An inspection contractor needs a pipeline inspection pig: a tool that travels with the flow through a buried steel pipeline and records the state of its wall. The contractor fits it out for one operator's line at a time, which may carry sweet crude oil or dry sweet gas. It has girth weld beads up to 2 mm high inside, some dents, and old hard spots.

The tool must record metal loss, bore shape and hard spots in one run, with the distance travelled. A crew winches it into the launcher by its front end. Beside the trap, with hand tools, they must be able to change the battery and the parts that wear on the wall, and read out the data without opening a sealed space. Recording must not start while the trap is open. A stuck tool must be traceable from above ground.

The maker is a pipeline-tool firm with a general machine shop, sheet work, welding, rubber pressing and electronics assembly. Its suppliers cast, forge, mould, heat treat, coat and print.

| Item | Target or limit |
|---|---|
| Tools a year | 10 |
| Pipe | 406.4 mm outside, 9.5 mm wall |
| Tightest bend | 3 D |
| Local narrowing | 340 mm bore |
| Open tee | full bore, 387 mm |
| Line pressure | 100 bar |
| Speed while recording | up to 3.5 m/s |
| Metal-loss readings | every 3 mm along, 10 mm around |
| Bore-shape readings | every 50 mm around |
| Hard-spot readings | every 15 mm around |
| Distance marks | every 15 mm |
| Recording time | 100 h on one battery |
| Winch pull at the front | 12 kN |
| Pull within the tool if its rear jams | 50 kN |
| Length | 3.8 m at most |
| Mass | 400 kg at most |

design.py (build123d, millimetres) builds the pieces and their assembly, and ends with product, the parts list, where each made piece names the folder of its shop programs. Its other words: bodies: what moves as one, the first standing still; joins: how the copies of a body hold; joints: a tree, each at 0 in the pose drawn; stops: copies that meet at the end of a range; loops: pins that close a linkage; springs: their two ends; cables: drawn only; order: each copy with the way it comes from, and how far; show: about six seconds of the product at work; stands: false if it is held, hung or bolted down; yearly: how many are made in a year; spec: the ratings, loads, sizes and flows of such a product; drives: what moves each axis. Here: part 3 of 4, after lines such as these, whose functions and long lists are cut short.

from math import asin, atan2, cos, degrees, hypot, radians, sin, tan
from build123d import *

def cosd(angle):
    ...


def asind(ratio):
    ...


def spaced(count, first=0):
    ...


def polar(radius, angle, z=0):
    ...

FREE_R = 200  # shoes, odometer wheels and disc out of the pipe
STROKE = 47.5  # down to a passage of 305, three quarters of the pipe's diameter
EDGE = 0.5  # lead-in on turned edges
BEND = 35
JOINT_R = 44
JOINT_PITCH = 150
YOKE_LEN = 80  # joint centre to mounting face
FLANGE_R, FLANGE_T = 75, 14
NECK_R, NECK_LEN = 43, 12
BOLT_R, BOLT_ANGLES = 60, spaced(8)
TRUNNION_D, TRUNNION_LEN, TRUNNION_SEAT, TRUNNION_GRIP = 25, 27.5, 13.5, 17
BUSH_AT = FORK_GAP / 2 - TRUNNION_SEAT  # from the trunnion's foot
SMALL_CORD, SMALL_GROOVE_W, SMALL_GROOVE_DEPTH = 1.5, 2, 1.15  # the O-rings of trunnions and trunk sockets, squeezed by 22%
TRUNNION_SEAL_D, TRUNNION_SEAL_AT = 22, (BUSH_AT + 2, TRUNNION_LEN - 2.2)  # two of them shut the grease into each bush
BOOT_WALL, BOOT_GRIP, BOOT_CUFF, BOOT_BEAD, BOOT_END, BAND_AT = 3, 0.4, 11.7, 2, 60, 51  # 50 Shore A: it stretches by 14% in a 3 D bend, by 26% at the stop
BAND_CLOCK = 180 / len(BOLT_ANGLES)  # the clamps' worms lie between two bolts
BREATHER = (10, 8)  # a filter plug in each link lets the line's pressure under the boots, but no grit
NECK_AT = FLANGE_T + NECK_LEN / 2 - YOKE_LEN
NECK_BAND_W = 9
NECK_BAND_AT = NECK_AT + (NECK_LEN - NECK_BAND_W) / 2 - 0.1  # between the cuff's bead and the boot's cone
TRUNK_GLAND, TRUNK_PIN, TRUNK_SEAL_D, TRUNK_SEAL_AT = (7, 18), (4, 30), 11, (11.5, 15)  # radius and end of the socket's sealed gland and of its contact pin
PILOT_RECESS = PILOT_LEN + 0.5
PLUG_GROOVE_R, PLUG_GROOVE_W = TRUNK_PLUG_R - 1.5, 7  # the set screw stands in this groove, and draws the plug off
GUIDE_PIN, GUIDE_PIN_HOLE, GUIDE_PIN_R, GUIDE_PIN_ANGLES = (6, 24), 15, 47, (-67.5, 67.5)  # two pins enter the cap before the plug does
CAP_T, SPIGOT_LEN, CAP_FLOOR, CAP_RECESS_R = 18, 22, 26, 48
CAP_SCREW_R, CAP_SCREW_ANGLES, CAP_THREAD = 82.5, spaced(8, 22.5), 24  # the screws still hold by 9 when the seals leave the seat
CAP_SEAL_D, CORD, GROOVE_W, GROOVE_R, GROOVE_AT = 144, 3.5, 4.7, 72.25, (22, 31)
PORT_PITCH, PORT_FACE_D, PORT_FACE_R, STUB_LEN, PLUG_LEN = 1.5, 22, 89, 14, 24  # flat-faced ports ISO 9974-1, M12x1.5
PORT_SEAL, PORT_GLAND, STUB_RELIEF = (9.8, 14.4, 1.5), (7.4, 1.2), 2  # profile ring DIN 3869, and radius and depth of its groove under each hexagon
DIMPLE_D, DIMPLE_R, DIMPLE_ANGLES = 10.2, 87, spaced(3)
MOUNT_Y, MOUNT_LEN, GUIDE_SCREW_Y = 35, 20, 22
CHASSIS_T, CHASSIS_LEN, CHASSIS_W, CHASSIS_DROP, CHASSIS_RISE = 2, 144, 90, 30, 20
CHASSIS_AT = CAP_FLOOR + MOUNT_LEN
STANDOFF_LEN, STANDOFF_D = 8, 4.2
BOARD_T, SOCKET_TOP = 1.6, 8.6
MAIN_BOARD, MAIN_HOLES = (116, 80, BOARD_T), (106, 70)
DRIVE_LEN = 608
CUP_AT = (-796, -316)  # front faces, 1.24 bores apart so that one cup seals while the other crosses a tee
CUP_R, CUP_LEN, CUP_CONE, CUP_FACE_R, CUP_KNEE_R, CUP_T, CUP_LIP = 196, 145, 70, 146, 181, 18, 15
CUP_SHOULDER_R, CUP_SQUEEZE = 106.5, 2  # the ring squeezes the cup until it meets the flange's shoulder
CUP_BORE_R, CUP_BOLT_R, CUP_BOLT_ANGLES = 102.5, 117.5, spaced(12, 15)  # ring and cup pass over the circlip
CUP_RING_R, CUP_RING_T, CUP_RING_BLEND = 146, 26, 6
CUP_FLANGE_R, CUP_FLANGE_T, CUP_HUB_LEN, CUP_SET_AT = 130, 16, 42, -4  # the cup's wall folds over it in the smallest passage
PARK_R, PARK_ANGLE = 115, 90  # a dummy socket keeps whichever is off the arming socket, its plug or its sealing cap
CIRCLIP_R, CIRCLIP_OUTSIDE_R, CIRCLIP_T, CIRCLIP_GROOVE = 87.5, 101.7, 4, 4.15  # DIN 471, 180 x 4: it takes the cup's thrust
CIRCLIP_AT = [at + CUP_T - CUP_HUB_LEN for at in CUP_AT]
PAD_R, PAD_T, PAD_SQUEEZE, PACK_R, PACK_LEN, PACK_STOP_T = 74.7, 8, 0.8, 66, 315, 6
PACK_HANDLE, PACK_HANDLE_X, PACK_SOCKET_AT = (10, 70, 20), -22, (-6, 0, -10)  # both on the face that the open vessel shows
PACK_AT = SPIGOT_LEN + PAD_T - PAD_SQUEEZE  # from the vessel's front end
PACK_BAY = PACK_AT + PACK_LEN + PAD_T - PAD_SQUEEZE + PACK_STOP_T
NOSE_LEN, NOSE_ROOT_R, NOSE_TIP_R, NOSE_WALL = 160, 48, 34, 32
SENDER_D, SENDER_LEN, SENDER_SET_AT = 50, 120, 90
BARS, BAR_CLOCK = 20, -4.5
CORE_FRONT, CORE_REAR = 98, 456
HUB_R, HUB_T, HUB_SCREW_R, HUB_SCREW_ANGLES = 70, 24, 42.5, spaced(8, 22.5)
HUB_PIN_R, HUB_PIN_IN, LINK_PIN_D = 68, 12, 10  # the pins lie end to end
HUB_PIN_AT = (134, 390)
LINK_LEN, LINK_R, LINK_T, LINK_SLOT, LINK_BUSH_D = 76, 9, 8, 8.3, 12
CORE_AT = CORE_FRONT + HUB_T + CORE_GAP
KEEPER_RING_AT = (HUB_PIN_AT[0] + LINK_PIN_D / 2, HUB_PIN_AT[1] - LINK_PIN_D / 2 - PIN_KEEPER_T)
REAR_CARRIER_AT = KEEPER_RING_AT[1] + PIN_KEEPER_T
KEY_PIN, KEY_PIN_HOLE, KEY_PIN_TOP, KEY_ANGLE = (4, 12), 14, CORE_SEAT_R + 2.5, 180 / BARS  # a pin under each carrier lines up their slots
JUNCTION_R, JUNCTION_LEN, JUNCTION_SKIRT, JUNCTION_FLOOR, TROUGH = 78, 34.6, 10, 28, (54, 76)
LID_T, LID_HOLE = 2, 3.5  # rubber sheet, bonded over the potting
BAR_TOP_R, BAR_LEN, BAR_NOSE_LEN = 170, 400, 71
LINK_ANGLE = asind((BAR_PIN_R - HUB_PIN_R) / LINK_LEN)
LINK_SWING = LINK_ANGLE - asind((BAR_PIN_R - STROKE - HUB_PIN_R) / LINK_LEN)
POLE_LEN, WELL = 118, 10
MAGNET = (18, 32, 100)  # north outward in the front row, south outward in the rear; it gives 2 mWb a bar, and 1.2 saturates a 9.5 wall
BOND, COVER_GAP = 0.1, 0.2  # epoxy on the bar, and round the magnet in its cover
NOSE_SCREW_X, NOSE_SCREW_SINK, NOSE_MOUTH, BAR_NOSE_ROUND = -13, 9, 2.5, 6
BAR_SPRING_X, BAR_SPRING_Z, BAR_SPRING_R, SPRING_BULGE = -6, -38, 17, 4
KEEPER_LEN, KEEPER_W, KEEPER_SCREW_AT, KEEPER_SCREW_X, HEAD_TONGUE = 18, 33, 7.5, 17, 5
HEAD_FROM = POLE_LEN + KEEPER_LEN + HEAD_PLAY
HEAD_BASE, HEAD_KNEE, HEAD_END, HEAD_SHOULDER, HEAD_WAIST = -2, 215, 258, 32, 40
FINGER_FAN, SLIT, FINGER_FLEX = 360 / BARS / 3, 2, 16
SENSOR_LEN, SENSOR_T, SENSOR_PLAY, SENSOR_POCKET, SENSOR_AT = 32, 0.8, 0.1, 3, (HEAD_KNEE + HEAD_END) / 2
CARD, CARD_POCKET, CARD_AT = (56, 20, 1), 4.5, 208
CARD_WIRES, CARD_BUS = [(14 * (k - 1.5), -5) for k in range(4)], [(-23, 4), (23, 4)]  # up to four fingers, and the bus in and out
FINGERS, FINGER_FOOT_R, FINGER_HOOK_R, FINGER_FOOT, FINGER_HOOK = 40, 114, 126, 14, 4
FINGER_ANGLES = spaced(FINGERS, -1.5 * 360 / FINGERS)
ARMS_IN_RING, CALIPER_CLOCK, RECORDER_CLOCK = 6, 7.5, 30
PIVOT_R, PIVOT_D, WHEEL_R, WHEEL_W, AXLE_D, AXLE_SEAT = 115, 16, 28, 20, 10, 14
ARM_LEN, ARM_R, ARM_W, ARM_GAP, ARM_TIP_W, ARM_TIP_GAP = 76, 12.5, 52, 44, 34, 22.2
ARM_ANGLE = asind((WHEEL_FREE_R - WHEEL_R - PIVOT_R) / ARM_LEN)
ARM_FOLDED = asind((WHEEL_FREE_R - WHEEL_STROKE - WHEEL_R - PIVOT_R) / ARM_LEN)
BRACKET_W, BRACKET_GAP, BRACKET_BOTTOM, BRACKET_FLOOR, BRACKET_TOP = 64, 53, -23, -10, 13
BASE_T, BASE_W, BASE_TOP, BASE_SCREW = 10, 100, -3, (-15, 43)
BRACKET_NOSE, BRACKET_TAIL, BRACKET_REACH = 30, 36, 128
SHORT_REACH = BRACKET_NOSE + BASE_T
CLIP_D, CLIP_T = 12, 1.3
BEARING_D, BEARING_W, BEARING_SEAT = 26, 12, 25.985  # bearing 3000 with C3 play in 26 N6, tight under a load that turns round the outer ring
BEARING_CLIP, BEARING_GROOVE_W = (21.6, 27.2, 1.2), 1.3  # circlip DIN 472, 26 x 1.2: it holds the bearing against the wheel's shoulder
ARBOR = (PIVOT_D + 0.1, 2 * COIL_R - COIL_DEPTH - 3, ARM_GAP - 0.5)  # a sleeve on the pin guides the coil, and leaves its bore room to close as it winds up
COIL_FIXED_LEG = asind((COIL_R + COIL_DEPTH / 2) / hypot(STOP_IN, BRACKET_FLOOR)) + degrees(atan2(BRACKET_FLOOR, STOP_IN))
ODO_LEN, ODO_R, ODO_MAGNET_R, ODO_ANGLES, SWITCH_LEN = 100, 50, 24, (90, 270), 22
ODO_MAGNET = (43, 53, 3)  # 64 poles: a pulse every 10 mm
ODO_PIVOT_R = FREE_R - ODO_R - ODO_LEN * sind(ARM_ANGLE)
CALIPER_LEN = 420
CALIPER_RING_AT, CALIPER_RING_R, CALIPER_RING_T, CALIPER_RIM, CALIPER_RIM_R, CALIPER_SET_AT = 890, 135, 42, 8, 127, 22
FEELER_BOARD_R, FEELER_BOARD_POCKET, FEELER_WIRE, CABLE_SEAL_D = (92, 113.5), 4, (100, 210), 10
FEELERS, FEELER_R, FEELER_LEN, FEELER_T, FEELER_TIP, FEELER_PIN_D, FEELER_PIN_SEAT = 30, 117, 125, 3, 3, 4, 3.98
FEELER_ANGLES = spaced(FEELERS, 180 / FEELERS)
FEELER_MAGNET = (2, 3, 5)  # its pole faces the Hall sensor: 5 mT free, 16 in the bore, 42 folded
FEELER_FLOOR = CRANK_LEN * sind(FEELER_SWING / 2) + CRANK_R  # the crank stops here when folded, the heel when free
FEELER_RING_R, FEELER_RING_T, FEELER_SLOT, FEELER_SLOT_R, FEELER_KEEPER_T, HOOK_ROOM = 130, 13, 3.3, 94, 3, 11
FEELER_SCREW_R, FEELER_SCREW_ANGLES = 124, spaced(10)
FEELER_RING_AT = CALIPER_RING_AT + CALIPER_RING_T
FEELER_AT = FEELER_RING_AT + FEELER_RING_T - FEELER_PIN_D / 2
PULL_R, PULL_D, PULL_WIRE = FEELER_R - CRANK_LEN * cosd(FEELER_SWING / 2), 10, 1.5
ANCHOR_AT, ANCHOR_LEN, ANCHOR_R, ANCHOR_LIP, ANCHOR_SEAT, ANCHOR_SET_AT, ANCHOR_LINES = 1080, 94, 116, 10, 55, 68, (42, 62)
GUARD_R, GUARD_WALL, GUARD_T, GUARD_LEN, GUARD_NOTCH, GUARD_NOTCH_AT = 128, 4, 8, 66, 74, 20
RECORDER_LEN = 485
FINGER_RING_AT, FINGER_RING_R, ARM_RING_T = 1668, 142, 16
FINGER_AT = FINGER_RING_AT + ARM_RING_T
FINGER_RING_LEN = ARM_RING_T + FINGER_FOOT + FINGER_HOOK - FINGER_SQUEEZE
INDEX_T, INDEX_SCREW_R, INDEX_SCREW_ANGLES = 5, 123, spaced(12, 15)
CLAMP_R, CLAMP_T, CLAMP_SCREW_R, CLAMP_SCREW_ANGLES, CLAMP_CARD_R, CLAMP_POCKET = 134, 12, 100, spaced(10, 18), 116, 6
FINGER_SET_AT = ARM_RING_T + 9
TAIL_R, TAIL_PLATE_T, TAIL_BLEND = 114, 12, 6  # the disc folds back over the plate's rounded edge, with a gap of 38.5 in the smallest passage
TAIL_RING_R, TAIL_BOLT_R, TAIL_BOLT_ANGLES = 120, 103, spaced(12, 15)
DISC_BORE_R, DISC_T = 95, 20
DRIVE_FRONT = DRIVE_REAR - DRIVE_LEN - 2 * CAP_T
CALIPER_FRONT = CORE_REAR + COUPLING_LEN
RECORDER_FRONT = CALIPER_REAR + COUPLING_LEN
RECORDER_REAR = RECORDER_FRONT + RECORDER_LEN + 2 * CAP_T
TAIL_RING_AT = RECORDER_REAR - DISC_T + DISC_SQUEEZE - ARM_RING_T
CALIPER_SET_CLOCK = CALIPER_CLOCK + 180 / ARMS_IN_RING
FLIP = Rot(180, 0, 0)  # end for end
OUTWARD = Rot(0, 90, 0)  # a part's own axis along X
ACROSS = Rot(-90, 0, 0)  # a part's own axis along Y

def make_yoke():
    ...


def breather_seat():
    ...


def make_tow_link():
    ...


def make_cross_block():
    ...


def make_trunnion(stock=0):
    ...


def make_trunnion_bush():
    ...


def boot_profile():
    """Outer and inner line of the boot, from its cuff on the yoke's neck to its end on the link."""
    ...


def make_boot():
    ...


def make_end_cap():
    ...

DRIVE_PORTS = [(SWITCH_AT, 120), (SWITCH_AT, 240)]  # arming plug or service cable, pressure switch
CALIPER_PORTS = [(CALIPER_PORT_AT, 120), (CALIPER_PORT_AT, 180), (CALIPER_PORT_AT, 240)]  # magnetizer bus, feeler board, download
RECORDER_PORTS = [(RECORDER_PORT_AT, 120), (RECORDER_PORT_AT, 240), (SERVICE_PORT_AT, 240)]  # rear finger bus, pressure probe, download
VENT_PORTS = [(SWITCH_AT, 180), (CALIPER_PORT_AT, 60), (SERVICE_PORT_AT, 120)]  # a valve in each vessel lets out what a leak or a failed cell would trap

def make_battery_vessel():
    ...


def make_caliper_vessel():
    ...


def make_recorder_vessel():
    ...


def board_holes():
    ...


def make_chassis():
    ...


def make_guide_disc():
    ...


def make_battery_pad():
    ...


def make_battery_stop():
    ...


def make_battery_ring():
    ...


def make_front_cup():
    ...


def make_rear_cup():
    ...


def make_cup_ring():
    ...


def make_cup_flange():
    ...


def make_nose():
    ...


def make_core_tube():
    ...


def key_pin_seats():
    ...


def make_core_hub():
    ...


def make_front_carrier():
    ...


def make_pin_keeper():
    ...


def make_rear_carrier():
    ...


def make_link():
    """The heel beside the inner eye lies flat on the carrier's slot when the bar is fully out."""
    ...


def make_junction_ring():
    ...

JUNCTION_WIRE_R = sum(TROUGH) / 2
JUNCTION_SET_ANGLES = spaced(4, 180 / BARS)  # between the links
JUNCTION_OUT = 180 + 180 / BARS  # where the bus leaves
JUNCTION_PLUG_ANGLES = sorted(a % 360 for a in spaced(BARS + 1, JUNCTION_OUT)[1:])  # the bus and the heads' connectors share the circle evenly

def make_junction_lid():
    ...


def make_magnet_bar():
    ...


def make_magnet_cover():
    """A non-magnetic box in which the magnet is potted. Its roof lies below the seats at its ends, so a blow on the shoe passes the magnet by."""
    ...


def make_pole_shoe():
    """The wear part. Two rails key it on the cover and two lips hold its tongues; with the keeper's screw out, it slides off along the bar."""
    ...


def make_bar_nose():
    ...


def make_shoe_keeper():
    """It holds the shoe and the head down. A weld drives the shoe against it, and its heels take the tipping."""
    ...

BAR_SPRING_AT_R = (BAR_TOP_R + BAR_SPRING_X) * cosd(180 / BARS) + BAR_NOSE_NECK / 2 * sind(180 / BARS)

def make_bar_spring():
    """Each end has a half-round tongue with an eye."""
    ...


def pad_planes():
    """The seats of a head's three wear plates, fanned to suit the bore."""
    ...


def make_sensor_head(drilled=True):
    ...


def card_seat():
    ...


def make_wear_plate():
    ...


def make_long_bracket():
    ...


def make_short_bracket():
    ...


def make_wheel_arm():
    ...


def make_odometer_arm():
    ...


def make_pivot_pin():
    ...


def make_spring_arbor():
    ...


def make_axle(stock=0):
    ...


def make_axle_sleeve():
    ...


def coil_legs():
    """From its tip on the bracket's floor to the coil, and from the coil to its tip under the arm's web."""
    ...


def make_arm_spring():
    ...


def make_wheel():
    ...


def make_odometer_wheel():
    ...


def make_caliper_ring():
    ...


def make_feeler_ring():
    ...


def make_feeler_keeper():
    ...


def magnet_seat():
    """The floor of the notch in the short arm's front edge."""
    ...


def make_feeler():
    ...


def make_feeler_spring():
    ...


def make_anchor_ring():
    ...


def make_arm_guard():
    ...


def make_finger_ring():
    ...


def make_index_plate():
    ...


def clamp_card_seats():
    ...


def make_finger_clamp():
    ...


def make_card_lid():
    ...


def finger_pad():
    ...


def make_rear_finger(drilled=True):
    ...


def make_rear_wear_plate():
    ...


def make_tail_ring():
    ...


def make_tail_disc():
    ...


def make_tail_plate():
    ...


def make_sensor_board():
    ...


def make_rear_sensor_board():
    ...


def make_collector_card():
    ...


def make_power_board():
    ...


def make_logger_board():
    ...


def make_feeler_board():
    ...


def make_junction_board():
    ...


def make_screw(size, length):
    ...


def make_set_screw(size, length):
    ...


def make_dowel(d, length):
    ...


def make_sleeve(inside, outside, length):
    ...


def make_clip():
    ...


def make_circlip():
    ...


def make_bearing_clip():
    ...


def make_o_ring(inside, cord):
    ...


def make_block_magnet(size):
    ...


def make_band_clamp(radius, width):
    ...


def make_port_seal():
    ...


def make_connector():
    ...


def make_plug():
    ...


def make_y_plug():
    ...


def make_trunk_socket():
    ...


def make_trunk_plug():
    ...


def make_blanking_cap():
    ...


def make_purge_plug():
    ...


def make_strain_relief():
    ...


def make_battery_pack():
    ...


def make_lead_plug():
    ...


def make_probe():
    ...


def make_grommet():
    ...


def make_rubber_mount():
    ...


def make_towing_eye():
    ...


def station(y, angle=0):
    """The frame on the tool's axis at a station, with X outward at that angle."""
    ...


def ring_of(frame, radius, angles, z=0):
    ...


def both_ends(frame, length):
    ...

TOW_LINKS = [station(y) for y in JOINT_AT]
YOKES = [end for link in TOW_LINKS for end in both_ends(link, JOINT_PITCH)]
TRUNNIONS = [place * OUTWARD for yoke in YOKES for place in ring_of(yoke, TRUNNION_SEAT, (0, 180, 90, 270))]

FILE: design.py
CAPS = [end for front, length in ((DRIVE_FRONT, DRIVE_LEN), (CALIPER_FRONT, CALIPER_LEN), (RECORDER_FRONT, RECORDER_LEN)) for end in both_ends(station(front), length + 2 * CAP_T)]
VESSELS = [station(DRIVE_FRONT + CAP_T), station(CALIPER_FRONT + CAP_T, CALIPER_SET_CLOCK), station(RECORDER_FRONT + CAP_T)]
CHASSIS = [CAPS[k] * Pos(0, 0, CHASSIS_AT) for k in (1, 2, 4)]
MAIN_BOARDS = [chassis * Plane((STANDOFF_LEN - CHASSIS_DROP, 0, CHASSIS_LEN / 2), x_dir=(0, 0, 1), z_dir=(1, 0, 0)).location for chassis in CHASSIS]
VESSEL_CLOCKS = (0, CALIPER_SET_CLOCK, 0)
in_wall = lambda port, clock: station(port[0], clock + port[1]) * Pos(PORT_FACE_R, 0, 0) * OUTWARD
PORTS = [in_wall(port, clock) for ports, clock in zip((DRIVE_PORTS, CALIPER_PORTS, RECORDER_PORTS), VESSEL_CLOCKS) for port in ports]
ARMING, SWITCH, MAIN_BUS, FEELER_BUS, CALIPER_USB, REAR_BUS, PROBE, RECORDER_USB = PORTS
VENTS = [in_wall(port, clock) for port, clock in zip(VENT_PORTS, VESSEL_CLOCKS)]
CAP_PORTS = [cap * Pos(0, 0, PILOT_RECESS) * FLIP for cap in CAPS]
PURGE, *TRUNK_SOCKETS, ODOMETER_PORT = CAP_PORTS
TRUNK_YOKES = [0, 3, 4, 5]  # those that sit on a cap
CONNECTORS = [MAIN_BUS, FEELER_BUS, REAR_BUS, ODOMETER_PORT, CALIPER_USB, RECORDER_USB, ARMING]
SEALED_PORTS = [PURGE, *TRUNK_SOCKETS, *CONNECTORS, SWITCH, PROBE, *VENTS]
CUPS = [station(y) for y in CUP_AT]
PARK = CUPS[1] * Pos(polar(PARK_R, PARK_ANGLE, CUP_T + CUP_FLANGE_T))
NOSE = station(DRIVE_FRONT) * FLIP
PACK = station(DRIVE_FRONT + CAP_T + PACK_AT)
PACK_SOCKET = PACK * Pos(PACK_SOCKET_AT) * OUTWARD

HUBS = both_ends(station(CORE_FRONT), CORE_REAR - CORE_FRONT)
BAR_ANGLES = spaced(BARS, BAR_CLOCK)
BAR_FRAMES = [station(BAR_NOSE_LEN, a) * Pos(BAR_TOP_R, 0, 0) for a in BAR_ANGLES]
BAR_ENDS = [end for bar in BAR_FRAMES for end in both_ends(bar, BAR_LEN)]
LINKS = [station(y, a) * Pos(HUB_PIN_R, 0, 0) * Rot(0, LINK_ANGLE, 0) for a in BAR_ANGLES for y in HUB_PIN_AT]
BAR_SPRINGS = [station(BAR_NOSE_LEN + z, a + 180 / BARS) * Pos(BAR_SPRING_AT_R, 0, 0) for a in BAR_ANGLES for z in (BAR_SPRING_Z, BAR_LEN - BAR_SPRING_Z)]
JUNCTION = station(CORE_REAR + FLANGE_T - JUNCTION_SKIRT, BAR_CLOCK)
BUS_OUTLET = JUNCTION * Pos(polar(JUNCTION_WIRE_R, JUNCTION_OUT, JUNCTION_LEN + LID_T))
KEY_PINS = [station(CORE_AT) * seat.location for seat in key_pin_seats()]

CALIPER_RING, FEELER_RING, ANCHOR = (station(y, CALIPER_CLOCK) for y in (CALIPER_RING_AT, FEELER_RING_AT, ANCHOR_AT))
FEELER_PIVOTS = ring_of(station(FEELER_AT, CALIPER_CLOCK), FEELER_R, FEELER_ANGLES)
FEELER_SPRINGS = ring_of(station(FEELER_AT + FEELER_FLOOR, CALIPER_CLOCK), PULL_R, FEELER_ANGLES)
REAR_FINGERS = ring_of(station(FINGER_AT), FINGER_FOOT_R, FINGER_ANGLES)
CLAMP = station(FINGER_RING_AT + FINGER_RING_LEN)
TAIL = station(RECORDER_REAR)

arm_ring = lambda y, clock: ring_of(station(y, clock), PIVOT_R, spaced(ARMS_IN_RING))
LONG_BRACKETS = [*arm_ring(CALIPER_RING_AT + CALIPER_RIM - BRACKET_REACH, CALIPER_CLOCK), *arm_ring(FINGER_RING_AT - BRACKET_REACH, RECORDER_CLOCK),
                 *arm_ring(TAIL_RING_AT - BRACKET_REACH, RECORDER_CLOCK)]
SHORT_BRACKETS = [*arm_ring(ANCHOR_AT + ANCHOR_LEN + GUARD_T + SHORT_REACH, CALIPER_CLOCK), *ring_of(TAIL, ODO_PIVOT_R, ODO_ANGLES, TAIL_PLATE_T + SHORT_REACH)]
PIVOTS = LONG_BRACKETS + SHORT_BRACKETS
WHEEL_ARMS = 4 * ARMS_IN_RING
ARMS = [pivot * Rot(0, ARM_ANGLE, 0) for pivot in PIVOTS]
AXLES = [lever * Pos(0, 0, ARM_LEN if k < WHEEL_ARMS else ODO_LEN) * ACROSS for k, lever in enumerate(ARMS)]
COILS = [pivot * Rot(0, COIL_FIXED_LEG, 0) * Plane((0, 0, 0), x_dir=(-1, 0, 0), z_dir=(0, -1, 0)).location for pivot in PIVOTS]

MAIN_PADS = [bar * pad.location for bar in BAR_FRAMES for pad in pad_planes()]
REAR_PADS = [finger * finger_pad().location for finger in REAR_FINGERS]
CARDS = [bar * card_seat().location for bar in BAR_FRAMES] + [CLAMP * seat.location for seat in clamp_card_seats()]
LEAD_PLUGS = [*ring_of(JUNCTION, JUNCTION_WIRE_R, JUNCTION_PLUG_ANGLES, JUNCTION_FLOOR + BOARD_T), *(card * Pos(x, y, CARD[2]) for card in CARDS[BARS:] for x, y in CARD_WIRES)]
RING_SETS = [place * OUTWARD for ring in (CALIPER_RING * Rot(0, 0, 30) * Pos(0, 0, CALIPER_SET_AT), ANCHOR * Rot(0, 0, 30) * Pos(0, 0, ANCHOR_SET_AT),
                                          station(FINGER_RING_AT + FINGER_SET_AT))
             for place in ring_of(ring, DIMPLE_R + 16, DIMPLE_ANGLES)]


def copies(piece, places, shift=Location()):
    return [place * shift * piece for place in places]


def base_screw_places(brackets, z):
    return [pivot * Pos(BASE_SCREW[0], y * BASE_SCREW[1], z) for pivot in brackets for y in (-1, 1)]


if __name__ == "__main__":
    assembly = Compound(children=[
        station(CORE_AT) * make_core_tube(),  # Core tube-1
        *copies(make_core_hub(), HUBS),  # Core hub
        *copies(make_screw(8, 30), [p for hub in HUBS for p in ring_of(hub, HUB_SCREW_R, HUB_SCREW_ANGLES, 9)], FLIP),  # Hub screw
        *copies(make_dowel(*KEY_PIN), KEY_PINS, FLIP),  # Key pin
        station(CORE_FRONT + HUB_T, BAR_CLOCK) * make_front_carrier(),  # Front carrier-1
        station(REAR_CARRIER_AT, BAR_CLOCK) * make_rear_carrier(),  # Rear carrier-1
        *copies(make_pin_keeper(), [station(y, BAR_CLOCK) for y in KEEPER_RING_AT]),  # Pin keeper
        *copies(make_link(), LINKS),  # Link
        *copies(make_sleeve(LINK_PIN_D + 0.05, LINK_BUSH_D, LINK_T), [link * Pos(0, -LINK_T / 2, z) for link in LINKS for z in (0, LINK_LEN)], ACROSS),  # Link bush
        *copies(make_dowel(LINK_PIN_D, 20), LINKS, Pos(0, -10, 0) * ACROSS),  # Carrier pin
        *copies(make_dowel(LINK_PIN_D, 22), LINKS, Pos(0, -11, LINK_LEN) * ACROSS),  # Bar pin
        *copies(make_magnet_bar(), BAR_FRAMES),  # Magnet bar
        *copies(make_block_magnet(MAGNET), BAR_ENDS, Pos(BOND, 0, POLE_LEN / 2)),  # Pole magnet
        *copies(make_magnet_cover(), BAR_ENDS, Pos(0, 0, POLE_LEN / 2)),  # Magnet cover
        *copies(make_pole_shoe(), BAR_ENDS, Pos(0, 0, POLE_LEN / 2)),  # Pole shoe
        *copies(make_bar_nose(), BAR_ENDS),  # Bar nose
        *copies(make_screw(8, 80), BAR_ENDS, Pos(NOSE_SCREW_X, 0, NOSE_SCREW_SINK - BAR_NOSE_LEN) * FLIP),  # Nose screw
        *copies(make_shoe_keeper(), BAR_ENDS, Pos(0, 0, POLE_LEN)),  # Shoe keeper
        *copies(make_screw(6, 35), BAR_ENDS, Pos(KEEPER_SCREW_X, 0, POLE_LEN + KEEPER_SCREW_AT) * OUTWARD),  # Keeper screw
        *copies(make_bar_spring(), BAR_SPRINGS),  # Bar spring
        *copies(make_sensor_head(), BAR_FRAMES),  # Sensor head
        *copies(make_wear_plate(), MAIN_PADS),  # Wear plate
        *copies(make_sensor_board(), MAIN_PADS, Pos(0, 0, -SENSOR_POCKET)),  # Sensor board
        *copies(make_rear_sensor_board(), REAR_PADS, Pos(0, 0, -SENSOR_POCKET)),  # Rear sensor board
        *copies(make_collector_card(), CARDS),  # Collector card
        JUNCTION * make_junction_ring(),  # Junction ring-1
        JUNCTION * Pos(0, 0, JUNCTION_FLOOR) * make_junction_board(),  # Junction board-1
        JUNCTION * Pos(0, 0, JUNCTION_LEN) * make_junction_lid(),  # Junction lid-1
        BUS_OUTLET * make_strain_relief(),  # Strain relief-1
        *copies(make_lead_plug(), LEAD_PLUGS),  # Lead connector
        *copies(make_set_screw(3, 3), ring_of(JUNCTION, JUNCTION_R, JUNCTION_SET_ANGLES, JUNCTION_SKIRT / 2), OUTWARD),  # Junction set screw

        *copies(make_yoke(), YOKES),  # Yoke
        *copies(make_screw(12, 30), [p for yoke in YOKES for p in ring_of(yoke, BOLT_R, BOLT_ANGLES, FLANGE_T - YOKE_LEN)]),  # Yoke bolt
        *copies(make_tow_link(), TOW_LINKS),  # Tow link
        *copies(make_set_screw(*BREATHER), TOW_LINKS, breather_seat()[0].offset(-EDGE).location),  # Breather
        *copies(make_cross_block(), YOKES),  # Cross block
        *copies(make_trunnion(), TRUNNIONS),  # Trunnion
        *copies(make_o_ring(TRUNNION_SEAL_D, SMALL_CORD), [pin * Pos(0, 0, z) for pin in TRUNNIONS for z in TRUNNION_SEAL_AT]),  # Trunnion seal
        *copies(make_trunnion_bush(), TRUNNIONS, Pos(0, 0, BUSH_AT)),  # Trunnion bush
        *copies(make_screw(8, 25), TRUNNIONS, Pos(0, 0, TRUNNION_GRIP)),  # Trunnion screw
        *copies(make_boot(), YOKES),  # Boot
        *copies(make_band_clamp(JOINT_R + BOOT_WALL, 12), YOKES, Pos(0, 0, BAND_AT) * Rot(0, 0, BAND_CLOCK)),  # Band clamp
        *copies(make_band_clamp(NECK_R + BOOT_WALL, NECK_BAND_W), YOKES, Pos(0, 0, NECK_BAND_AT) * Rot(0, 0, BAND_CLOCK)),  # Neck clamp
        *copies(make_dowel(*GUIDE_PIN), [p for y in TRUNK_YOKES for p in ring_of(YOKES[y], GUIDE_PIN_R, GUIDE_PIN_ANGLES, -YOKE_LEN - GUIDE_PIN[1] / 2)]),  # Guide pin
        *copies(make_trunk_socket(), TRUNK_SOCKETS),  # Trunk socket
        *copies(make_o_ring(TRUNK_SEAL_D, SMALL_CORD), [socket * Pos(0, 0, z) for socket in TRUNK_SOCKETS for z in TRUNK_SEAL_AT]),  # Trunk seal
        *copies(make_trunk_plug(), TRUNK_SOCKETS),  # Trunk plug
        *copies(make_set_screw(6, 10), [YOKES[y] for y in TRUNK_YOKES], Rot(0, 0, 180) * Pos(PLUG_GROOVE_R + 10, 0, NECK_AT) * OUTWARD),  # Plug set screw

        VESSELS[0] * make_battery_vessel(),  # Battery vessel-1
        VESSELS[1] * make_caliper_vessel(),  # Caliper vessel-1
        VESSELS[2] * make_recorder_vessel(),  # Recorder vessel-1
        *copies(make_end_cap(), CAPS),  # End cap
        *copies(make_o_ring(CAP_SEAL_D, CORD), [cap * Pos(0, 0, z + GROOVE_W / 2) for cap in CAPS for z in GROOVE_AT]),  # Cap seal
        *copies(make_screw(8, 40), [p for cap in CAPS for p in ring_of(cap, CAP_SCREW_R, CAP_SCREW_ANGLES)], FLIP),  # Cap screw
        *copies(make_connector(), CONNECTORS),  # Bulkhead connector
        *copies(make_port_seal(), SEALED_PORTS, Pos(0, 0, PORT_GLAND[1] - PORT_SEAL[2])),  # Port seal
        *copies(make_plug(), [MAIN_BUS, FEELER_BUS]),  # Cable plug
        *copies(make_y_plug(), [REAR_BUS, ODOMETER_PORT]),  # Y plug
        PACK_SOCKET * make_plug(),  # Battery plug-1
        PARK * make_connector(),  # Parking socket-1
        *copies(make_blanking_cap(), [CALIPER_USB, RECORDER_USB, PARK]),  # Blanking cap
        ARMING * make_plug(),  # Arming plug-1
        PURGE * make_purge_plug(),  # Purge screw-1
        SWITCH * make_probe(),  # Pressure switch-1
        PROBE * make_probe(),  # Pressure probe-1
        *copies(make_probe(), VENTS),  # Relief valve
        *copies(make_rubber_mount(), [p for chassis in CHASSIS for p in ring_of(chassis, MOUNT_Y, (90, 270), -MOUNT_LEN)]),  # Rubber mount
        *copies(make_chassis(), CHASSIS),  # Chassis
        *copies(make_grommet(), CHASSIS),  # Grommet
        *copies(make_screw(5, 8), [p for chassis in CHASSIS for p in ring_of(chassis, MOUNT_Y, (90, 270), CHASSIS_T)]),  # Mount screw
        *copies(make_guide_disc(), CHASSIS, Pos(0, 0, CHASSIS_LEN)),  # Guide disc
        *copies(make_screw(5, 12), [p for chassis in CHASSIS for p in ring_of(chassis, GUIDE_SCREW_Y, (90, 270), CHASSIS_LEN - CHASSIS_T)], FLIP),  # Guide screw
        *copies(make_sleeve(3, STANDOFF_D, STANDOFF_LEN), [board * Pos(x, y, -STANDOFF_LEN) for board in MAIN_BOARDS for x, y in board_holes()]),  # Standoff
        MAIN_BOARDS[0] * make_power_board(),  # Power board-1
        *copies(make_logger_board(), MAIN_BOARDS[1:]),  # Logger board
        *copies(make_screw(3, 6), [board * Pos(x, y, MAIN_BOARD[2]) for board in MAIN_BOARDS for x, y in board_holes()]),  # Board screw

        PACK * make_battery_pack(),  # Battery pack-1
        *copies(make_battery_pad(), [PACK * Pos(0, 0, z) for z in (PAD_SQUEEZE - PAD_T, PACK_LEN - PAD_SQUEEZE)]),  # Battery pad
        *copies(make_battery_ring(), [PACK * Pos(0, 0, z) for z in (PAD_SQUEEZE, PACK_LEN - PAD_SQUEEZE - PAD_T)]),  # Battery ring
        VESSELS[0] * Pos(0, 0, PACK_BAY - PACK_STOP_T) * make_battery_stop(),  # Battery stop-1
        *copies(make_circlip(), [station(y - CIRCLIP_T) for y in CIRCLIP_AT]),  # Cup circlip
        *copies(make_cup_flange(), CUPS),  # Cup flange
        *copies(make_set_screw(10, 12), [p for cup in CUPS for p in ring_of(cup, DIMPLE_R + 12, DIMPLE_ANGLES, CUP_SET_AT)], OUTWARD),  # Flange set screw
        CUPS[0] * make_front_cup(),  # Front cup-1
        CUPS[1] * make_rear_cup(),  # Rear cup-1
        *copies(make_cup_ring(), CUPS, Pos(0, 0, CUP_SQUEEZE - CUP_RING_T)),  # Cup ring

        *copies(make_screw(12, 45), [p for cup in CUPS for p in ring_of(cup, CUP_BOLT_R, CUP_BOLT_ANGLES, CUP_SQUEEZE - CUP_RING_T / 2)], FLIP),  # Cup bolt
        NOSE * make_nose(),  # Nose-1
        *copies(make_screw(12, 30), ring_of(NOSE, BOLT_R, BOLT_ANGLES, FLANGE_T)),  # Nose bolt
        NOSE * Pos(0, 0, NOSE_LEN) * make_towing_eye(),  # Towing eye-1
        NOSE * Pos(0, 0, NOSE_LEN - NOSE_WALL - SENDER_LEN) * make_dowel(SENDER_D, SENDER_LEN),  # Transmitter-1
        *copies(make_set_screw(8, 12), ring_of(NOSE, SENDER_D / 2 + 12, (90, 270), SENDER_SET_AT), OUTWARD),  # Transmitter set screw

        CALIPER_RING * make_caliper_ring(),  # Caliper ring-1
        CALIPER_RING * Pos(polar(*FEELER_WIRE, CALIPER_RIM)) * make_sleeve(5, CABLE_SEAL_D + 1, 20),  # Cable seal-1
        *copies(make_set_screw(10, 16), RING_SETS),  # Ring set screw
        FEELER_RING * Pos(0, 0, -FEELER_BOARD_POCKET) * make_feeler_board(),  # Feeler board-1
        FEELER_RING * make_feeler_ring(),  # Feeler ring-1
        FEELER_RING * Pos(0, 0, FEELER_RING_T) * make_feeler_keeper(),  # Feeler keeper-1
        *copies(make_screw(5, 25), ring_of(FEELER_RING, FEELER_SCREW_R, FEELER_SCREW_ANGLES, FEELER_RING_T + FEELER_KEEPER_T)),  # Feeler screw
        *copies(make_feeler(), FEELER_PIVOTS),  # Feeler
        *copies(make_dowel(FEELER_PIN_D, 24), FEELER_PIVOTS, Pos(0, -12, 0) * ACROSS),  # Feeler pin
        *copies(make_block_magnet(FEELER_MAGNET), FEELER_PIVOTS, magnet_seat()),  # Feeler magnet
        *copies(make_feeler_spring(), FEELER_SPRINGS),  # Feeler spring
        ANCHOR * make_anchor_ring(),  # Anchor ring-1
        ANCHOR * Pos(0, 0, ANCHOR_LEN) * make_arm_guard(),  # Arm guard-1

        station(FINGER_RING_AT) * make_finger_ring(),  # Finger ring-1
        station(FINGER_AT - INDEX_T) * make_index_plate(),  # Index plate-1
        *copies(make_screw(6, 16), ring_of(station(FINGER_RING_AT), INDEX_SCREW_R, INDEX_SCREW_ANGLES), FLIP),  # Index screw
        *copies(make_rear_finger(), REAR_FINGERS),  # Rear finger
        *copies(make_rear_wear_plate(), REAR_PADS),  # Rear wear plate
        CLAMP * make_finger_clamp(),  # Finger clamp-1
        CLAMP * Pos(0, 0, CLAMP_T) * make_card_lid(),  # Card lid-1
        *copies(make_screw(6, 25), ring_of(CLAMP, CLAMP_SCREW_R, CLAMP_SCREW_ANGLES, CLAMP_T)),  # Clamp screw
        station(TAIL_RING_AT) * make_tail_ring(),  # Tail ring-1
        TAIL * Pos(0, 0, -DISC_T) * make_tail_disc(),  # Tail disc-1
        TAIL * make_tail_plate(),  # Tail plate-1
        *copies(make_screw(8, 45), ring_of(TAIL, TAIL_BOLT_R, TAIL_BOLT_ANGLES, TAIL_PLATE_T)),  # Disc bolt
        *copies(make_screw(12, 25), ring_of(TAIL, BOLT_R, BOLT_ANGLES[::4], TAIL_PLATE_T)),  # Tail bolt

        *copies(make_long_bracket(), LONG_BRACKETS),  # Long bracket
        *copies(make_short_bracket(), SHORT_BRACKETS),  # Short bracket
        *copies(make_screw(8, 25), base_screw_places(LONG_BRACKETS, BRACKET_REACH - BASE_T), FLIP),  # Bracket screw
        *copies(make_screw(8, 30), base_screw_places(SHORT_BRACKETS[:ARMS_IN_RING], -BRACKET_NOSE)),  # Guard screw
        *copies(make_screw(8, 20), base_screw_places(SHORT_BRACKETS[ARMS_IN_RING:], -BRACKET_NOSE)),  # Odometer screw
        *copies(make_wheel_arm(), ARMS[:WHEEL_ARMS]),  # Wheel arm
        *copies(make_odometer_arm(), ARMS[WHEEL_ARMS:]),  # Odometer arm
        *copies(make_pivot_pin(), PIVOTS, Pos(0, BRACKET_W / 2, 0) * ACROSS),  # Pivot pin
        *copies(make_clip(), PIVOTS, Pos(0, -BRACKET_W / 2 - 0.225 - CLIP_T, 0) * ACROSS),  # Pivot clip
        *copies(make_arm_spring(), COILS),  # Arm spring
        *copies(make_spring_arbor(), PIVOTS, Pos(0, -ARBOR[2] / 2, 0) * ACROSS),  # Spring arbor
        *copies(make_axle(), AXLES),  # Axle
        *copies(make_axle_sleeve(), AXLES, Pos(0, 0, -ARM_TIP_W / 2)),  # Axle sleeve
        *copies(make_sleeve(AXLE_D, 16, BEARING_W), AXLES, Pos(0, 0, -BEARING_W / 2)),  # Bearing inner ring
        *copies(make_sleeve(16.1, BEARING_D, BEARING_W), AXLES, Pos(0, 0, -BEARING_W / 2)),  # Bearing outer ring
        *copies(make_bearing_clip(), AXLES, Pos(0, 0, (BEARING_W + BEARING_GROOVE_W - BEARING_CLIP[2]) / 2)),  # Bearing circlip
        *copies(make_wheel(), AXLES[:WHEEL_ARMS]),  # Wheel
        *copies(make_odometer_wheel(), AXLES[WHEEL_ARMS:]),  # Odometer wheel
        *copies(make_sleeve(*ODO_MAGNET), AXLES[WHEEL_ARMS:], Pos(0, 0, WHEEL_W / 2 - ODO_MAGNET[2])),  # Odometer magnet
        *copies(make_dowel(8, SWITCH_LEN), ARMS[WHEEL_ARMS:], Pos(0, ARM_TIP_GAP / 2, ODO_LEN - ODO_MAGNET_R) * ACROSS),  # Odometer switch
    ])


# ---------------------------------------------------------------- the product

STAINLESS, TITANIUM, ALUMINIUM, ALLOY = "stainless steel 316", "titanium grade 2", "aluminium 6061-T6", "alloy steel 42CrMo4"
URETHANE = "rubber NBR"


def made(material, finish, *names, **words):
    return {name: {"folder": name.lower().replace(" ", "_"), "material": material, "finish": finish, **words} for name in names}


def bought(what, *names, **words):
    return {name: {"bought": what, **words} for name in names}


def thread(male, d, pitch, start, end):
    return {"male": male, "d": d, "pitch": pitch, "from": [0, 0, start], "to": [0, 0, end]}


STUB, SLEEVE = thread(True, 12, PORT_PITCH, -STUB_RELIEF, -STUB_LEN), thread(False, 14, 1, 7, 14)
PIECES = {
    **made(TITANIUM, "#55565a paint", "Core tube", "Core hub"),
    **made(TITANIUM, "titanium", "Battery vessel", "Caliper vessel", "Recorder vessel", "End cap", "Nose"),
    **made(STAINLESS, "stainless steel", "Bar nose", "Shoe keeper", "Magnet cover", "Wear plate", "Rear wear plate", "Wheel arm", "Odometer arm",
           "Feeler keeper", "Tail plate", "Index plate"),
    **made("stainless steel 420", "stainless steel", "Feeler", "Axle", "Trunnion"),
    **made(STAINLESS, "blackened steel", "Front carrier", "Rear carrier", "Pin keeper", "Link"),
    **made("mild steel S235", "blackened steel", "Magnet bar"),
    **made("wear steel 450 HB", "steel", "Pole shoe"),
    **made(ALLOY, "blackened steel", "Yoke", "Tow link", "Cross block"),
    **made("phosphor bronze", "bronze", "Trunnion bush", "Axle sleeve"),
    **made("phosphor bronze", "nickel", "Pivot pin"),
    **made("stainless steel 420", "blackened steel", "Wheel", "Odometer wheel"),
    **made("spring steel", "zinc steel", "Arm spring"),
    **made("stainless steel 304", "stainless steel", "Feeler spring"),
    **made("aluminium 7075-T6", "aluminium", "Long bracket", "Short bracket"),
    **made(ALUMINIUM, "aluminium", "Cup flange", "Feeler ring", "Anchor ring", "Arm guard", "Finger ring", "Finger clamp", "Tail ring", "Junction ring",
           "Battery stop"),
    **made(ALUMINIUM, "#4a4d50 paint", "Cup ring"),
    **made(ALUMINIUM, "#968a64 paint", "Caliper ring"),
    **made("aluminium 5052-H32", "aluminium", "Chassis"),
    **made("acetal (POM)", "white plastic", "Guide disc", "Spring arbor"),
    **made(URETHANE, "#9b2838 plastic", "Front cup", "Rear cup"),
    **made(URETHANE, "#6e352f plastic", "Sensor head", "Rear finger"),
    **made(URETHANE, "#1f4d28 plastic", "Tail disc"),
    **made(URETHANE, "#3b3842 plastic", "Bar spring"),
    **made("rubber NBR", "black rubber", "Boot", "Battery pad", "Battery ring", "Junction lid", "Card lid"),
    **made("FR4", "green plastic", "Sensor board", "Rear sensor board", "Collector card", "Power board", "Logger board", "Feeler board", "Junction board"),
    **bought("ISO4762 M3x6", "Board screw"),
    **bought("ISO4762 M5x8", "Mount screw"),
    **bought("ISO4762 M5x12", "Guide screw"),
    **bought("ISO4762 M5x25", "Feeler screw", finish="stainless steel"),
    **bought("ISO4762 M6x16", "Index screw", finish="stainless steel"),
    **bought("ISO4762 M6x25", "Clamp screw", finish="stainless steel"),
    **bought("ISO4762 M6x35", "Keeper screw", finish="blackened steel"),  # class 12.9 at 16 N m, which keeps the keeper on its seat when the shoe strikes a weld
    **bought("ISO4762 M8x20", "Odometer screw", finish="stainless steel"),
    **bought("ISO4762 M8x25", "Bracket screw", finish="stainless steel"),
    **bought("ISO4762 M8x25", "Trunnion screw", finish="blackened steel"),  # class 12.9 at 40 N m, which keeps the trunnion on its seat under 25 kN
    **bought("ISO4762 M8x30", "Hub screw", "Guard screw", finish="stainless steel"),
    **bought("ISO4762 M8x40", "Cap screw", finish="stainless steel"),
    **bought("ISO4762 M8x80", "Nose screw", finish="blackened steel"),
    **bought("ISO4762 M12x25", "Tail bolt", finish="stainless steel"),
    **bought("ISO4762 M12x30", "Yoke bolt", "Nose bolt", finish="blackened steel"),
    **bought("ISO4762 M12x45", "Cup bolt", finish="blackened steel"),
    **bought("ISO4762 M8x45", "Disc bolt", finish="stainless steel"),
    **bought("ISO4026 M3x3", "Junction set screw"),
    **bought("ISO4026 M6x10", "Plug set screw"),
    **bought("ISO4026 M8x12", "Transmitter set screw"),
    **bought("ISO4026 M10x12", "Flange set screw"),
    **bought("ISO4026 M10x16", "Ring set screw"),
    **bought("ISO2338 4x12", "Key pin", finish="stainless steel"),
    **bought("ISO2338 4x24", "Feeler pin", finish="stainless steel"),
    **bought("ISO2338 6x24", "Guide pin", finish="stainless steel"),
    **bought("ISO2338 10x20", "Carrier pin", finish="stainless steel"),
    **bought("ISO2338 10x22", "Bar pin", finish="stainless steel"),
    **bought("DIN6799 12", "Pivot clip"),
    **bought("circlip DIN 471 180x4", "Cup circlip", material="spring steel", finish="blackened steel", grams=190),
    **bought("internal circlip DIN 472 26x1.2, stainless", "Bearing circlip", material="stainless spring steel 301", finish="stainless steel", grams=1.6),
    **bought("ORING 144x3.5", "Cap seal", material="rubber FKM"),
    **bought("ORING 22x1.5", "Trunnion seal", material="rubber FKM"),
    **bought("ORING 11x1.5", "Trunk seal", material="rubber FKM"),
    **bought("profile sealing ring DIN 3869 for M12x1.5, 9.8x14.4x1.5", "Port seal", material="rubber FKM", finish="black rubber", grams=0.25),
    **bought("STANDOFF M3x8", "Standoff"),
    **bought("NdFeB block magnet N42SH 5x3x2, nickel plated", "Feeler magnet", finish="nickel", grams=0.2),
    **bought("bonded NdFeB ring magnet 53x43x3, 64 poles on its face", "Odometer magnet", finish="black plastic", grams=14),
    **bought("wrapped bronze bush 10x12x8, ISO 3547", "Link bush", material="phosphor bronze", finish="bronze", grams=2),
    **bought("NdFeB block magnet N42SH 100x32x18, nickel plated", "Pole magnet", finish="nickel", grams=432),
    **bought("double-row ball bearing S3000-2RS C3, 10x26x12, stainless", "Bearing inner ring", finish="stainless steel", grams=9),
    **bought("double-row ball bearing S3000-2RS C3, 10x26x12, stainless", "Bearing outer ring", finish="stainless steel", grams=16),
    **bought("worm-drive hose clamp 80-100, 12 wide, DIN 3017", "Band clamp", finish="stainless steel", grams=35, flexible=True),
    **bought("worm-drive hose clamp 80-100, 9 wide, DIN 3017", "Neck clamp", finish="stainless steel", grams=24, flexible=True),
    **bought("keyed bulkhead connector, 8 pins, 300 V 5 A, 700 bar", "Bulkhead connector", finish="brass", grams=30, threads=[STUB, thread(True, 14, 1, 14, 7)]),
    **bought("keyed subsea plug moulded on its cable, with sealed contacts and locking sleeve, 8 pins, 300 V 5 A, 700 bar", "Cable plug", finish="black rubber", grams=15, threads=[SLEEVE]),
    **bought("keyed subsea Y plug moulded on two cables, with sealed contacts and locking sleeve, 8 pins, 300 V 5 A, 700 bar", "Y plug", finish="black rubber", grams=16, threads=[SLEEVE]),
    **bought("keyed field-wireable cable plug with locking sleeve, 8 pins, 300 V 5 A", "Battery plug", finish="black rubber", grams=15, threads=[SLEEVE]),  # dry, in the vessel
    **bought("dummy socket without contacts, to park a plug or cap", "Parking socket", finish="brass", grams=30, threads=[STUB, thread(True, 14, 1, 14, 7)]),
    **bought("blind-mate bulkhead connector, 8 ring contacts, 300 V 5 A, 700 bar", "Trunk socket", finish="brass", grams=30, threads=[STUB]),
    **bought("subsea blind-mate plug with floating insert and polyurethane-potted cable end, 8 ring contacts, 300 V 5 A, 700 bar", "Trunk plug", finish="stainless steel", grams=55),
    **bought("sealing cap M14x1 for a bulkhead connector, 700 bar", "Blanking cap", finish="brass", grams=10, threads=[SLEEVE]),
    **bought("hexagon head screw plug M12x1.5 for a face seal, ISO 9974-4, 400 bar", "Purge screw", finish="stainless steel", grams=24, threads=[STUB]),  # for the leak test
    **bought("sintered stainless filter plug M10x1, 20 micron", "Breather", finish="stainless steel", grams=3, threads=[thread(True, BREATHER[0], 1, 0, -BREATHER[1])]),
    **bought("flanged strain relief sleeve for 6 mm cable", "Strain relief", material="rubber NBR", finish="black rubber", grams=2),
    **bought("keyed board socket with solder pins and its moulded plug, 4 pins, 1 A, 700 bar", "Lead connector", finish="black plastic", grams=4),
    **bought("keyed moulded subsea shorting plug with locking sleeve, 300 V 5 A, 700 bar", "Arming plug", finish="red plastic", grams=15, threads=[SLEEVE]),
    **bought("pressure switch, closes at 3 bar, 42 V 4 A, 300 bar proof", "Pressure switch", finish="stainless steel", grams=55, threads=[STUB]),
    **bought("relief valve M12x1.5, opens outward at 1 bar, tight to 200 bar from outside", "Relief valve", finish="stainless steel", grams=45, threads=[STUB]),
    **bought("pressure and temperature probe 0-160 bar, 5 V", "Pressure probe", finish="stainless steel", grams=55, threads=[STUB]),
    **bought("Hall switch M8x1, 5 V, pressure proof", "Odometer switch", finish="stainless steel", grams=10, threads=[thread(True, 8, 1, 0, SWITCH_LEN)]),
    **bought("rubber mount 15x20, M5 stud and M5 socket", "Rubber mount", finish="black rubber", grams=9,
             threads=[thread(True, 5, 0.8, 0, -8), thread(False, 5, 0.8, MOUNT_LEN, MOUNT_LEN - 8)]),
    **bought("rubber grommet 18x24x2", "Grommet", material="rubber NBR", finish="black rubber", grams=2),
    **bought("rubber cable grommet, plain sleeve 5x11x20", "Cable seal", material="rubber NBR", finish="black rubber", grams=2),
    **bought("primary lithium battery pack 28.8 V 85 Ah, 40 D cells in a plastic case, with fuse, protection diodes, thermistor, handle and keyed socket", "Battery pack",
             finish="blue plastic", grams=5750,
             threads=[{"male": True, "d": 14, "pitch": 1, "from": list(Vector(PACK_SOCKET_AT) + (14, 0, 0)), "to": list(Vector(PACK_SOCKET_AT) + (7, 0, 0))}]),
    **bought("self-contained 22 Hz pig transmitter with its own cells for 500 h, pressure proof", "Transmitter", finish="yellow plastic", grams=850),
    **bought("eye bolt DIN 580 M20", "Towing eye", finish="stainless steel", grams=450, threads=[thread(True, 20, 2.5, 0, -30)]),
}

OUT, IN, LEFT, RIGHT, REAR, FRONT = (1, 0, 0), (-1, 0, 0), (0, -1, 0), (0, 1, 0), (0, 0, 1), (0, 0, -1)
TOOL = station(0)


def one(piece, k):
    return f"{piece}-{k + 1}"


def some(piece, k, count=1):
    """The k-th set of so many copies."""
    return [one(piece, k * count + n) for n in range(count)]


def every(piece, count, first=0):
    return [one(piece, first + n) for n in range(count)]


def spot(frame, *place):
    return [round(v, 3) for v in (frame * Pos(*place)).position] if place else [round(v, 3) for v in frame.position]


def heading(frame, way):
    return [round(v, 6) for v in (frame * Pos(*way)).position - frame.position]


def put(names, frame=None, way=None, travel=0):
    step = {"put": [names] if isinstance(names, str) else names}
    return {**step, "from": heading(frame, way), "travel": travel} if frame is not None else step


def group(name, *steps):
    return {"group": name, "steps": list(steps)}


def hinge(name, on, moves, frame, way, **words):
    return {"name": name, "type": "hinge", "on": on, "moves": moves, "at": spot(frame), "axis": heading(frame, way), **words}


bodies = {"core": ["Core tube-1"]}
joints, joins, stops, loops, springs, order = [], [], [], [], [], []

# ---- couplings; each is listed from the magnetizer outward: its link, near and far yoke, and the modules it joins
COUPLINGS = [(0, 1, 0, "core", "drive"), (1, 2, 3, "core", "caliper"), (2, 4, 5, "caliper", "recorder")]


def yoke_parts(y):
    return [one("Yoke", y), one("Neck clamp", y), *some("Yoke bolt", y, 8), *some("Trunnion bush", 2 * y, 2), *(name for step in plug_steps(y) for name in step["put"])]


def plug_steps(y):
    """The trunk is threaded through bare. Its plug is then soldered on, potted, tried at 150 bar, pushed back to the shoulder in the yoke's duct and locked there."""
    if y not in TRUNK_YOKES:
        return []
    n, yoke = TRUNK_YOKES.index(y), YOKES[y]
    return [put(one("Trunk plug", n), yoke, FRONT, 35), put(one("Plug set screw", n), yoke, IN, 30), put(some("Guide pin", n, 2), yoke, FRONT, 15)]


def bolt_steps(y):
    """A bolt is brought in from the side, half way along the link."""
    return [{"put": [bolt], "path": [heading(YOKES[y], (0, 0, JOINT_PITCH)), heading(YOKES[y], polar(FREE_R, a))]} for bolt, a in zip(some("Yoke bolt", y, 8), BOLT_ANGLES)]


def trunnion_steps(first, **words):
    return [step for t in (first, first + 1) for step in (
        group(f"trunnion {t + 1}", put(one("Trunnion", t)), *(put(seal, TRUNNIONS[t], way, 20) for seal, way in zip(some("Trunnion seal", t, 2), (FRONT, REAR)))),
        *({**put(name, TRUNNIONS[t], REAR, 40), **words} for name in (f"@trunnion {t + 1}", one("Trunnion screw", t))))]


def bush_steps(first):
    return [put(one("Trunnion bush", t), TRUNNIONS[t], REAR, 25) for t in (first, first + 1)]


def yoke_group(y):
    return group(f"yoke {y + 1}", put(one("Yoke", y)), *bush_steps(4 * y))


for c, near, far, inner, outer in COUPLINGS:
    link = f"tow link {c + 1}"
    bodies[link] = [one("Tow link", c), one("Breather", c), *some("Boot", c, 2), *some("Band clamp", c, 2),
                    *some("Trunnion bush", 2 * near + 1, 2), *some("Trunnion bush", 2 * far + 1, 2)]
    for y, module in ((near, inner), (far, outer)):
        cross = f"cross {y + 1}"
        bodies[cross] = [one("Cross block", y), *some("Trunnion", y, 4), *some("Trunnion seal", y, 8), *some("Trunnion screw", y, 4)]
        joins += [[one("Trunnion bush", 4 * y + n), one("Yoke", y) if n < 2 else one("Tow link", c), "press"] for n in range(4)]
        joins.append([one("Band clamp", y), one("Boot", y), "clamp"])
        # the boot is a dirt sleeve that bends with the joint and barely springs it
        springs.append({"copy": one("Boot", y), "from": [module, spot(YOKES[y], 0, 0, boot_profile()[0][0][1])], "to": [link, spot(YOKES[y], 0, 0, BOOT_END)]})
        pairs = [("yaw", module, cross, OUT), ("pitch", cross, link, RIGHT)] if y == near else [("pitch", link, cross, RIGHT), ("yaw", cross, module, OUT)]
        for kind, on, moves, way in pairs:
            joints.append(hinge(f"{kind} {y + 1}", on, moves, station(YOKES[y].position.Y), way, range=[-BEND, BEND], holds_by="load"))
            stops += [{"joint": f"{kind} {y + 1}", "at": end, "between": [one("Yoke", y), one("Tow link", c)]} for end in (-BEND, BEND)]

# ---- magnet bars
for k, frame in enumerate(BAR_FRAMES):
    name, bar, head = f"bar {k + 1}", one("Magnet bar", k), one("Sensor head", k)
    pairs = lambda piece: some(piece, k, 2)
    sensors, plates, card = some("Sensor board", k, 3), some("Wear plate", k, 3), one("Collector card", k)
    bodies[name] = [bar, card, *(copy for piece in ("Bar pin", "Pole magnet", "Magnet cover", "Pole shoe", "Bar nose", "Nose screw",
                                                    "Shoe keeper", "Keeper screw", "Bar spring") for copy in pairs(piece))]
    bodies[f"fingers {k + 1}"] = [head, *sensors, *plates]
    joins += [[copy, head, "glue"] for copy in (card, *sensors, *plates)]  # all boards outside the vessels are potted; the resin isn't drawn
    joins += [[copy, head, "snap"] for copy in plates]
    for n, end in ((2 * k, "front"), (2 * k + 1, "rear")):
        bodies[f"{end} link {k + 1}"] = [one("Link", n), *some("Link bush", n, 2)]
        joins += [[bush, one("Link", n), "press"] for bush in some("Link bush", n, 2)]
        joins += [[one("Bar pin", n), bar, "press"], [one("Pole magnet", n), bar, "glue"], [one("Magnet cover", n), one("Pole magnet", n), "glue"],
                  [one("Magnet cover", n), bar, "glue"]]
        eyes = [[f"bar {m // 2 + 1}", spot(BAR_ENDS[m], NOSE_SCREW_X, 0, BAR_SPRING_Z)] for m in (n, (n + 2) % len(BAR_ENDS))]
        springs.append({"copy": one("Bar spring", n), "from": eyes[0], "to": eyes[1]})
        order.append(group(f"link {n + 1}", put(one("Link", n)), put(some("Link bush", n, 2), frame, RIGHT, 12), put(one("Carrier pin", n), frame, RIGHT, 20)))
    joints += [hinge(name, "core", f"front link {k + 1}", LINKS[2 * k], LEFT, range=[0, LINK_SWING]),
               hinge(f"bar pivot {k + 1}", f"front link {k + 1}", name, LINKS[2 * k] * Pos(0, 0, LINK_LEN), LEFT),
               hinge(f"rear link {k + 1}", "core", f"rear link {k + 1}", LINKS[2 * k + 1], LEFT)]
    loops.append({"between": [name, f"rear link {k + 1}"], "at": spot(LINKS[2 * k + 1], 0, 0, LINK_LEN), "axis": heading(frame, LEFT)})
    stops += [{"joint": name, "at": 0, "between": [one("Link", 2 * k), "Front carrier-1"]}, {"joint": name, "at": LINK_SWING, "between": [bar, "Front carrier-1"]}]
    joints.append(hinge(f"fingers {k + 1}", name, f"fingers {k + 1}", frame * Pos(0, 0, HEAD_FROM), LEFT, range=[0, asind(FINGER_FLEX / (HEAD_END - HEAD_FROM))], flexes=head))
    order.append(group(f"head {k + 1}", put(head), put(sensors, frame, OUT, 10), *(put(copy, MAIN_PADS[3 * k + n], REAR, 15) for n, copy in enumerate(plates)),
                       put(card, frame, IN, 10)))


def carrier_steps(end, carrier):
    """A carrier is filled with its links on the bench, closed by its keeper, slid over the key pin and clamped by the hub."""
    hub = HUBS[end]
    return [group(carrier, put(f"{carrier}-1"), *(put(f"@link {n + 1}", hub, REAR, 30) for n in range(end, len(LINKS), 2)), put(one("Pin keeper", end), hub, REAR, 60)),
            put(one("Key pin", end), KEY_PINS[end], REAR, 15), put(f"@{carrier}", hub, FRONT, 70), put(one("Core hub", end), hub, FRONT, 30),
            put(some("Hub screw", end, 8), hub, FRONT, 40)]


def bar_steps(k):
    """The bars are pinned on one at a time, before they carry magnets. The first is folded down to let the pins of the last go in."""
    pins = put(some("Bar pin", k, 2), BAR_FRAMES[k], RIGHT, 26)
    if k == BARS - 1:
        fold = heading(BAR_FRAMES[0], (-STROKE, 0, LINK_LEN * (cosd(LINK_ANGLE - LINK_SWING) - cosd(LINK_ANGLE))))
        pins["aside"] = dict.fromkeys(["Magnet bar-1", *some("Bar pin", 0, 2)], fold)
    return [put(one("Magnet bar", k), BAR_FRAMES[k], OUT, 60), pins]


def pole_steps(k):
    """Each magnet is potted into its cover on the bench. A screw jig lowers the pair onto its land, and then the shoe onto the cover, dry."""
    frame, poles = BAR_FRAMES[k], (2 * k, 2 * k + 1)
    outward = lambda *pieces: [put(some(piece, k, 2), frame, OUT, 50) for piece in pieces]
    return [*(group(f"pole {n + 1}", put(one("Magnet cover", n)), put(one("Pole magnet", n), frame, IN, 25)) for n in poles),
            *(put(f"@pole {n + 1}", frame, OUT, 50) for n in poles), *outward("Pole shoe"), put(f"@head {k + 1}", frame, OUT, 60), *outward("Shoe keeper", "Keeper screw")]


def nose_ring_steps(end):
    """Noses and barrels are strung into a ring on the bench; the ring goes onto the bars' ends, and each screw locks two barrels."""
    *strung, last = range(end, len(BAR_ENDS), 2)
    string = [put(one(piece, m), BAR_FRAMES[m // 2], RIGHT, 26) for n in strung[:-1] for piece, m in (("Bar spring", n), ("Bar nose", n + 2))]
    closing = [put(one("Bar nose", last), BAR_ENDS[last], OUT, 60), *({"put": [one("Bar spring", n)], "in_place": "threaded"} for n in (last - 2, last))]
    return [group(f"nose ring {end + 1}", put(one("Bar nose", end)), *string, *closing), put(f"@nose ring {end + 1}", HUBS[end], FRONT, 20),
            put(every("Nose screw", len(BAR_ENDS))[end::2], HUBS[end], FRONT, 95)]


# ---- wheel arms and odometers
arm_parts = {"caliper": [], "recorder": []}
for k, pivot in enumerate(PIVOTS):
    odometer, short = k >= WHEEL_ARMS, k >= len(LONG_BRACKETS)
    module = "caliper" if k < ARMS_IN_RING or short and not odometer else "recorder"
    fork = one("Short bracket", k - len(LONG_BRACKETS)) if short else one("Long bracket", k)
    lever, wheel = (one(piece, k - WHEEL_ARMS) for piece in ("Odometer arm", "Odometer wheel")) if odometer else (one("Wheel arm", k), one("Wheel", k))
    switch, magnet = (some(piece, k - WHEEL_ARMS) if odometer else [] for piece in ("Odometer switch", "Odometer magnet"))
    pin, clip, coil, axle, inner, outer = (one(piece, k) for piece in ("Pivot pin", "Pivot clip", "Arm spring", "Axle", "Bearing inner ring", "Bearing outer ring"))
    name, sleeve, arbor, circlip = f"arm {k + 1}", one("Axle sleeve", k), one("Spring arbor", k), one("Bearing circlip", k)
    arm_parts[module] += [fork, pin, clip, coil, arbor]
    bodies[name], bodies[f"wheel {k + 1}"] = [lever, axle, sleeve, inner, *switch], [wheel, outer, circlip, *magnet]
    joins += [[axle, lever, "press"], [sleeve, lever, "press"], [inner, axle, "press"], [outer, wheel, "press"], [clip, pin, "snap"], [circlip, wheel, "snap"],
              *([copy, wheel, "glue"] for copy in magnet)]
    joints += [hinge(name, module, name, pivot, LEFT, range=[0, ARM_ANGLE - ARM_FOLDED]), hinge(f"wheel {k + 1}", name, f"wheel {k + 1}", AXLES[k], REAR)]
    stops += [{"joint": name, "at": at, "between": [lever, fork]} for at in joints[-2]["range"]]
    springs.append({"copy": coil, "from": [module, spot(COILS[k], *(coil_legs()[0] @ 0))], "to": [name, spot(COILS[k], *(coil_legs()[1] @ 1))]})
    order += [
        group(f"wheel {k + 1}", put(wheel), put([inner, outer], AXLES[k], REAR, 25), *(put(copy, AXLES[k], REAR, 10) for copy in (circlip, *magnet))),
        group(f"coil {k + 1}", put(coil), put(arbor, pivot, RIGHT, 50)),
        group(f"lever {k + 1}", put(lever), put(f"@wheel {k + 1}", ARMS[k], REAR, 70), put(sleeve, pivot, LEFT, 15), put(axle, pivot, RIGHT, 40),
              put(f"@coil {k + 1}", ARMS[k], IN, 45), *(put(copy, pivot, RIGHT, 15) for copy in switch)),
        group(name, put(fork), put(f"@lever {k + 1}", pivot, OUT, 40), put(pin, pivot, RIGHT, 75), put(clip, pivot, IN, 25))]
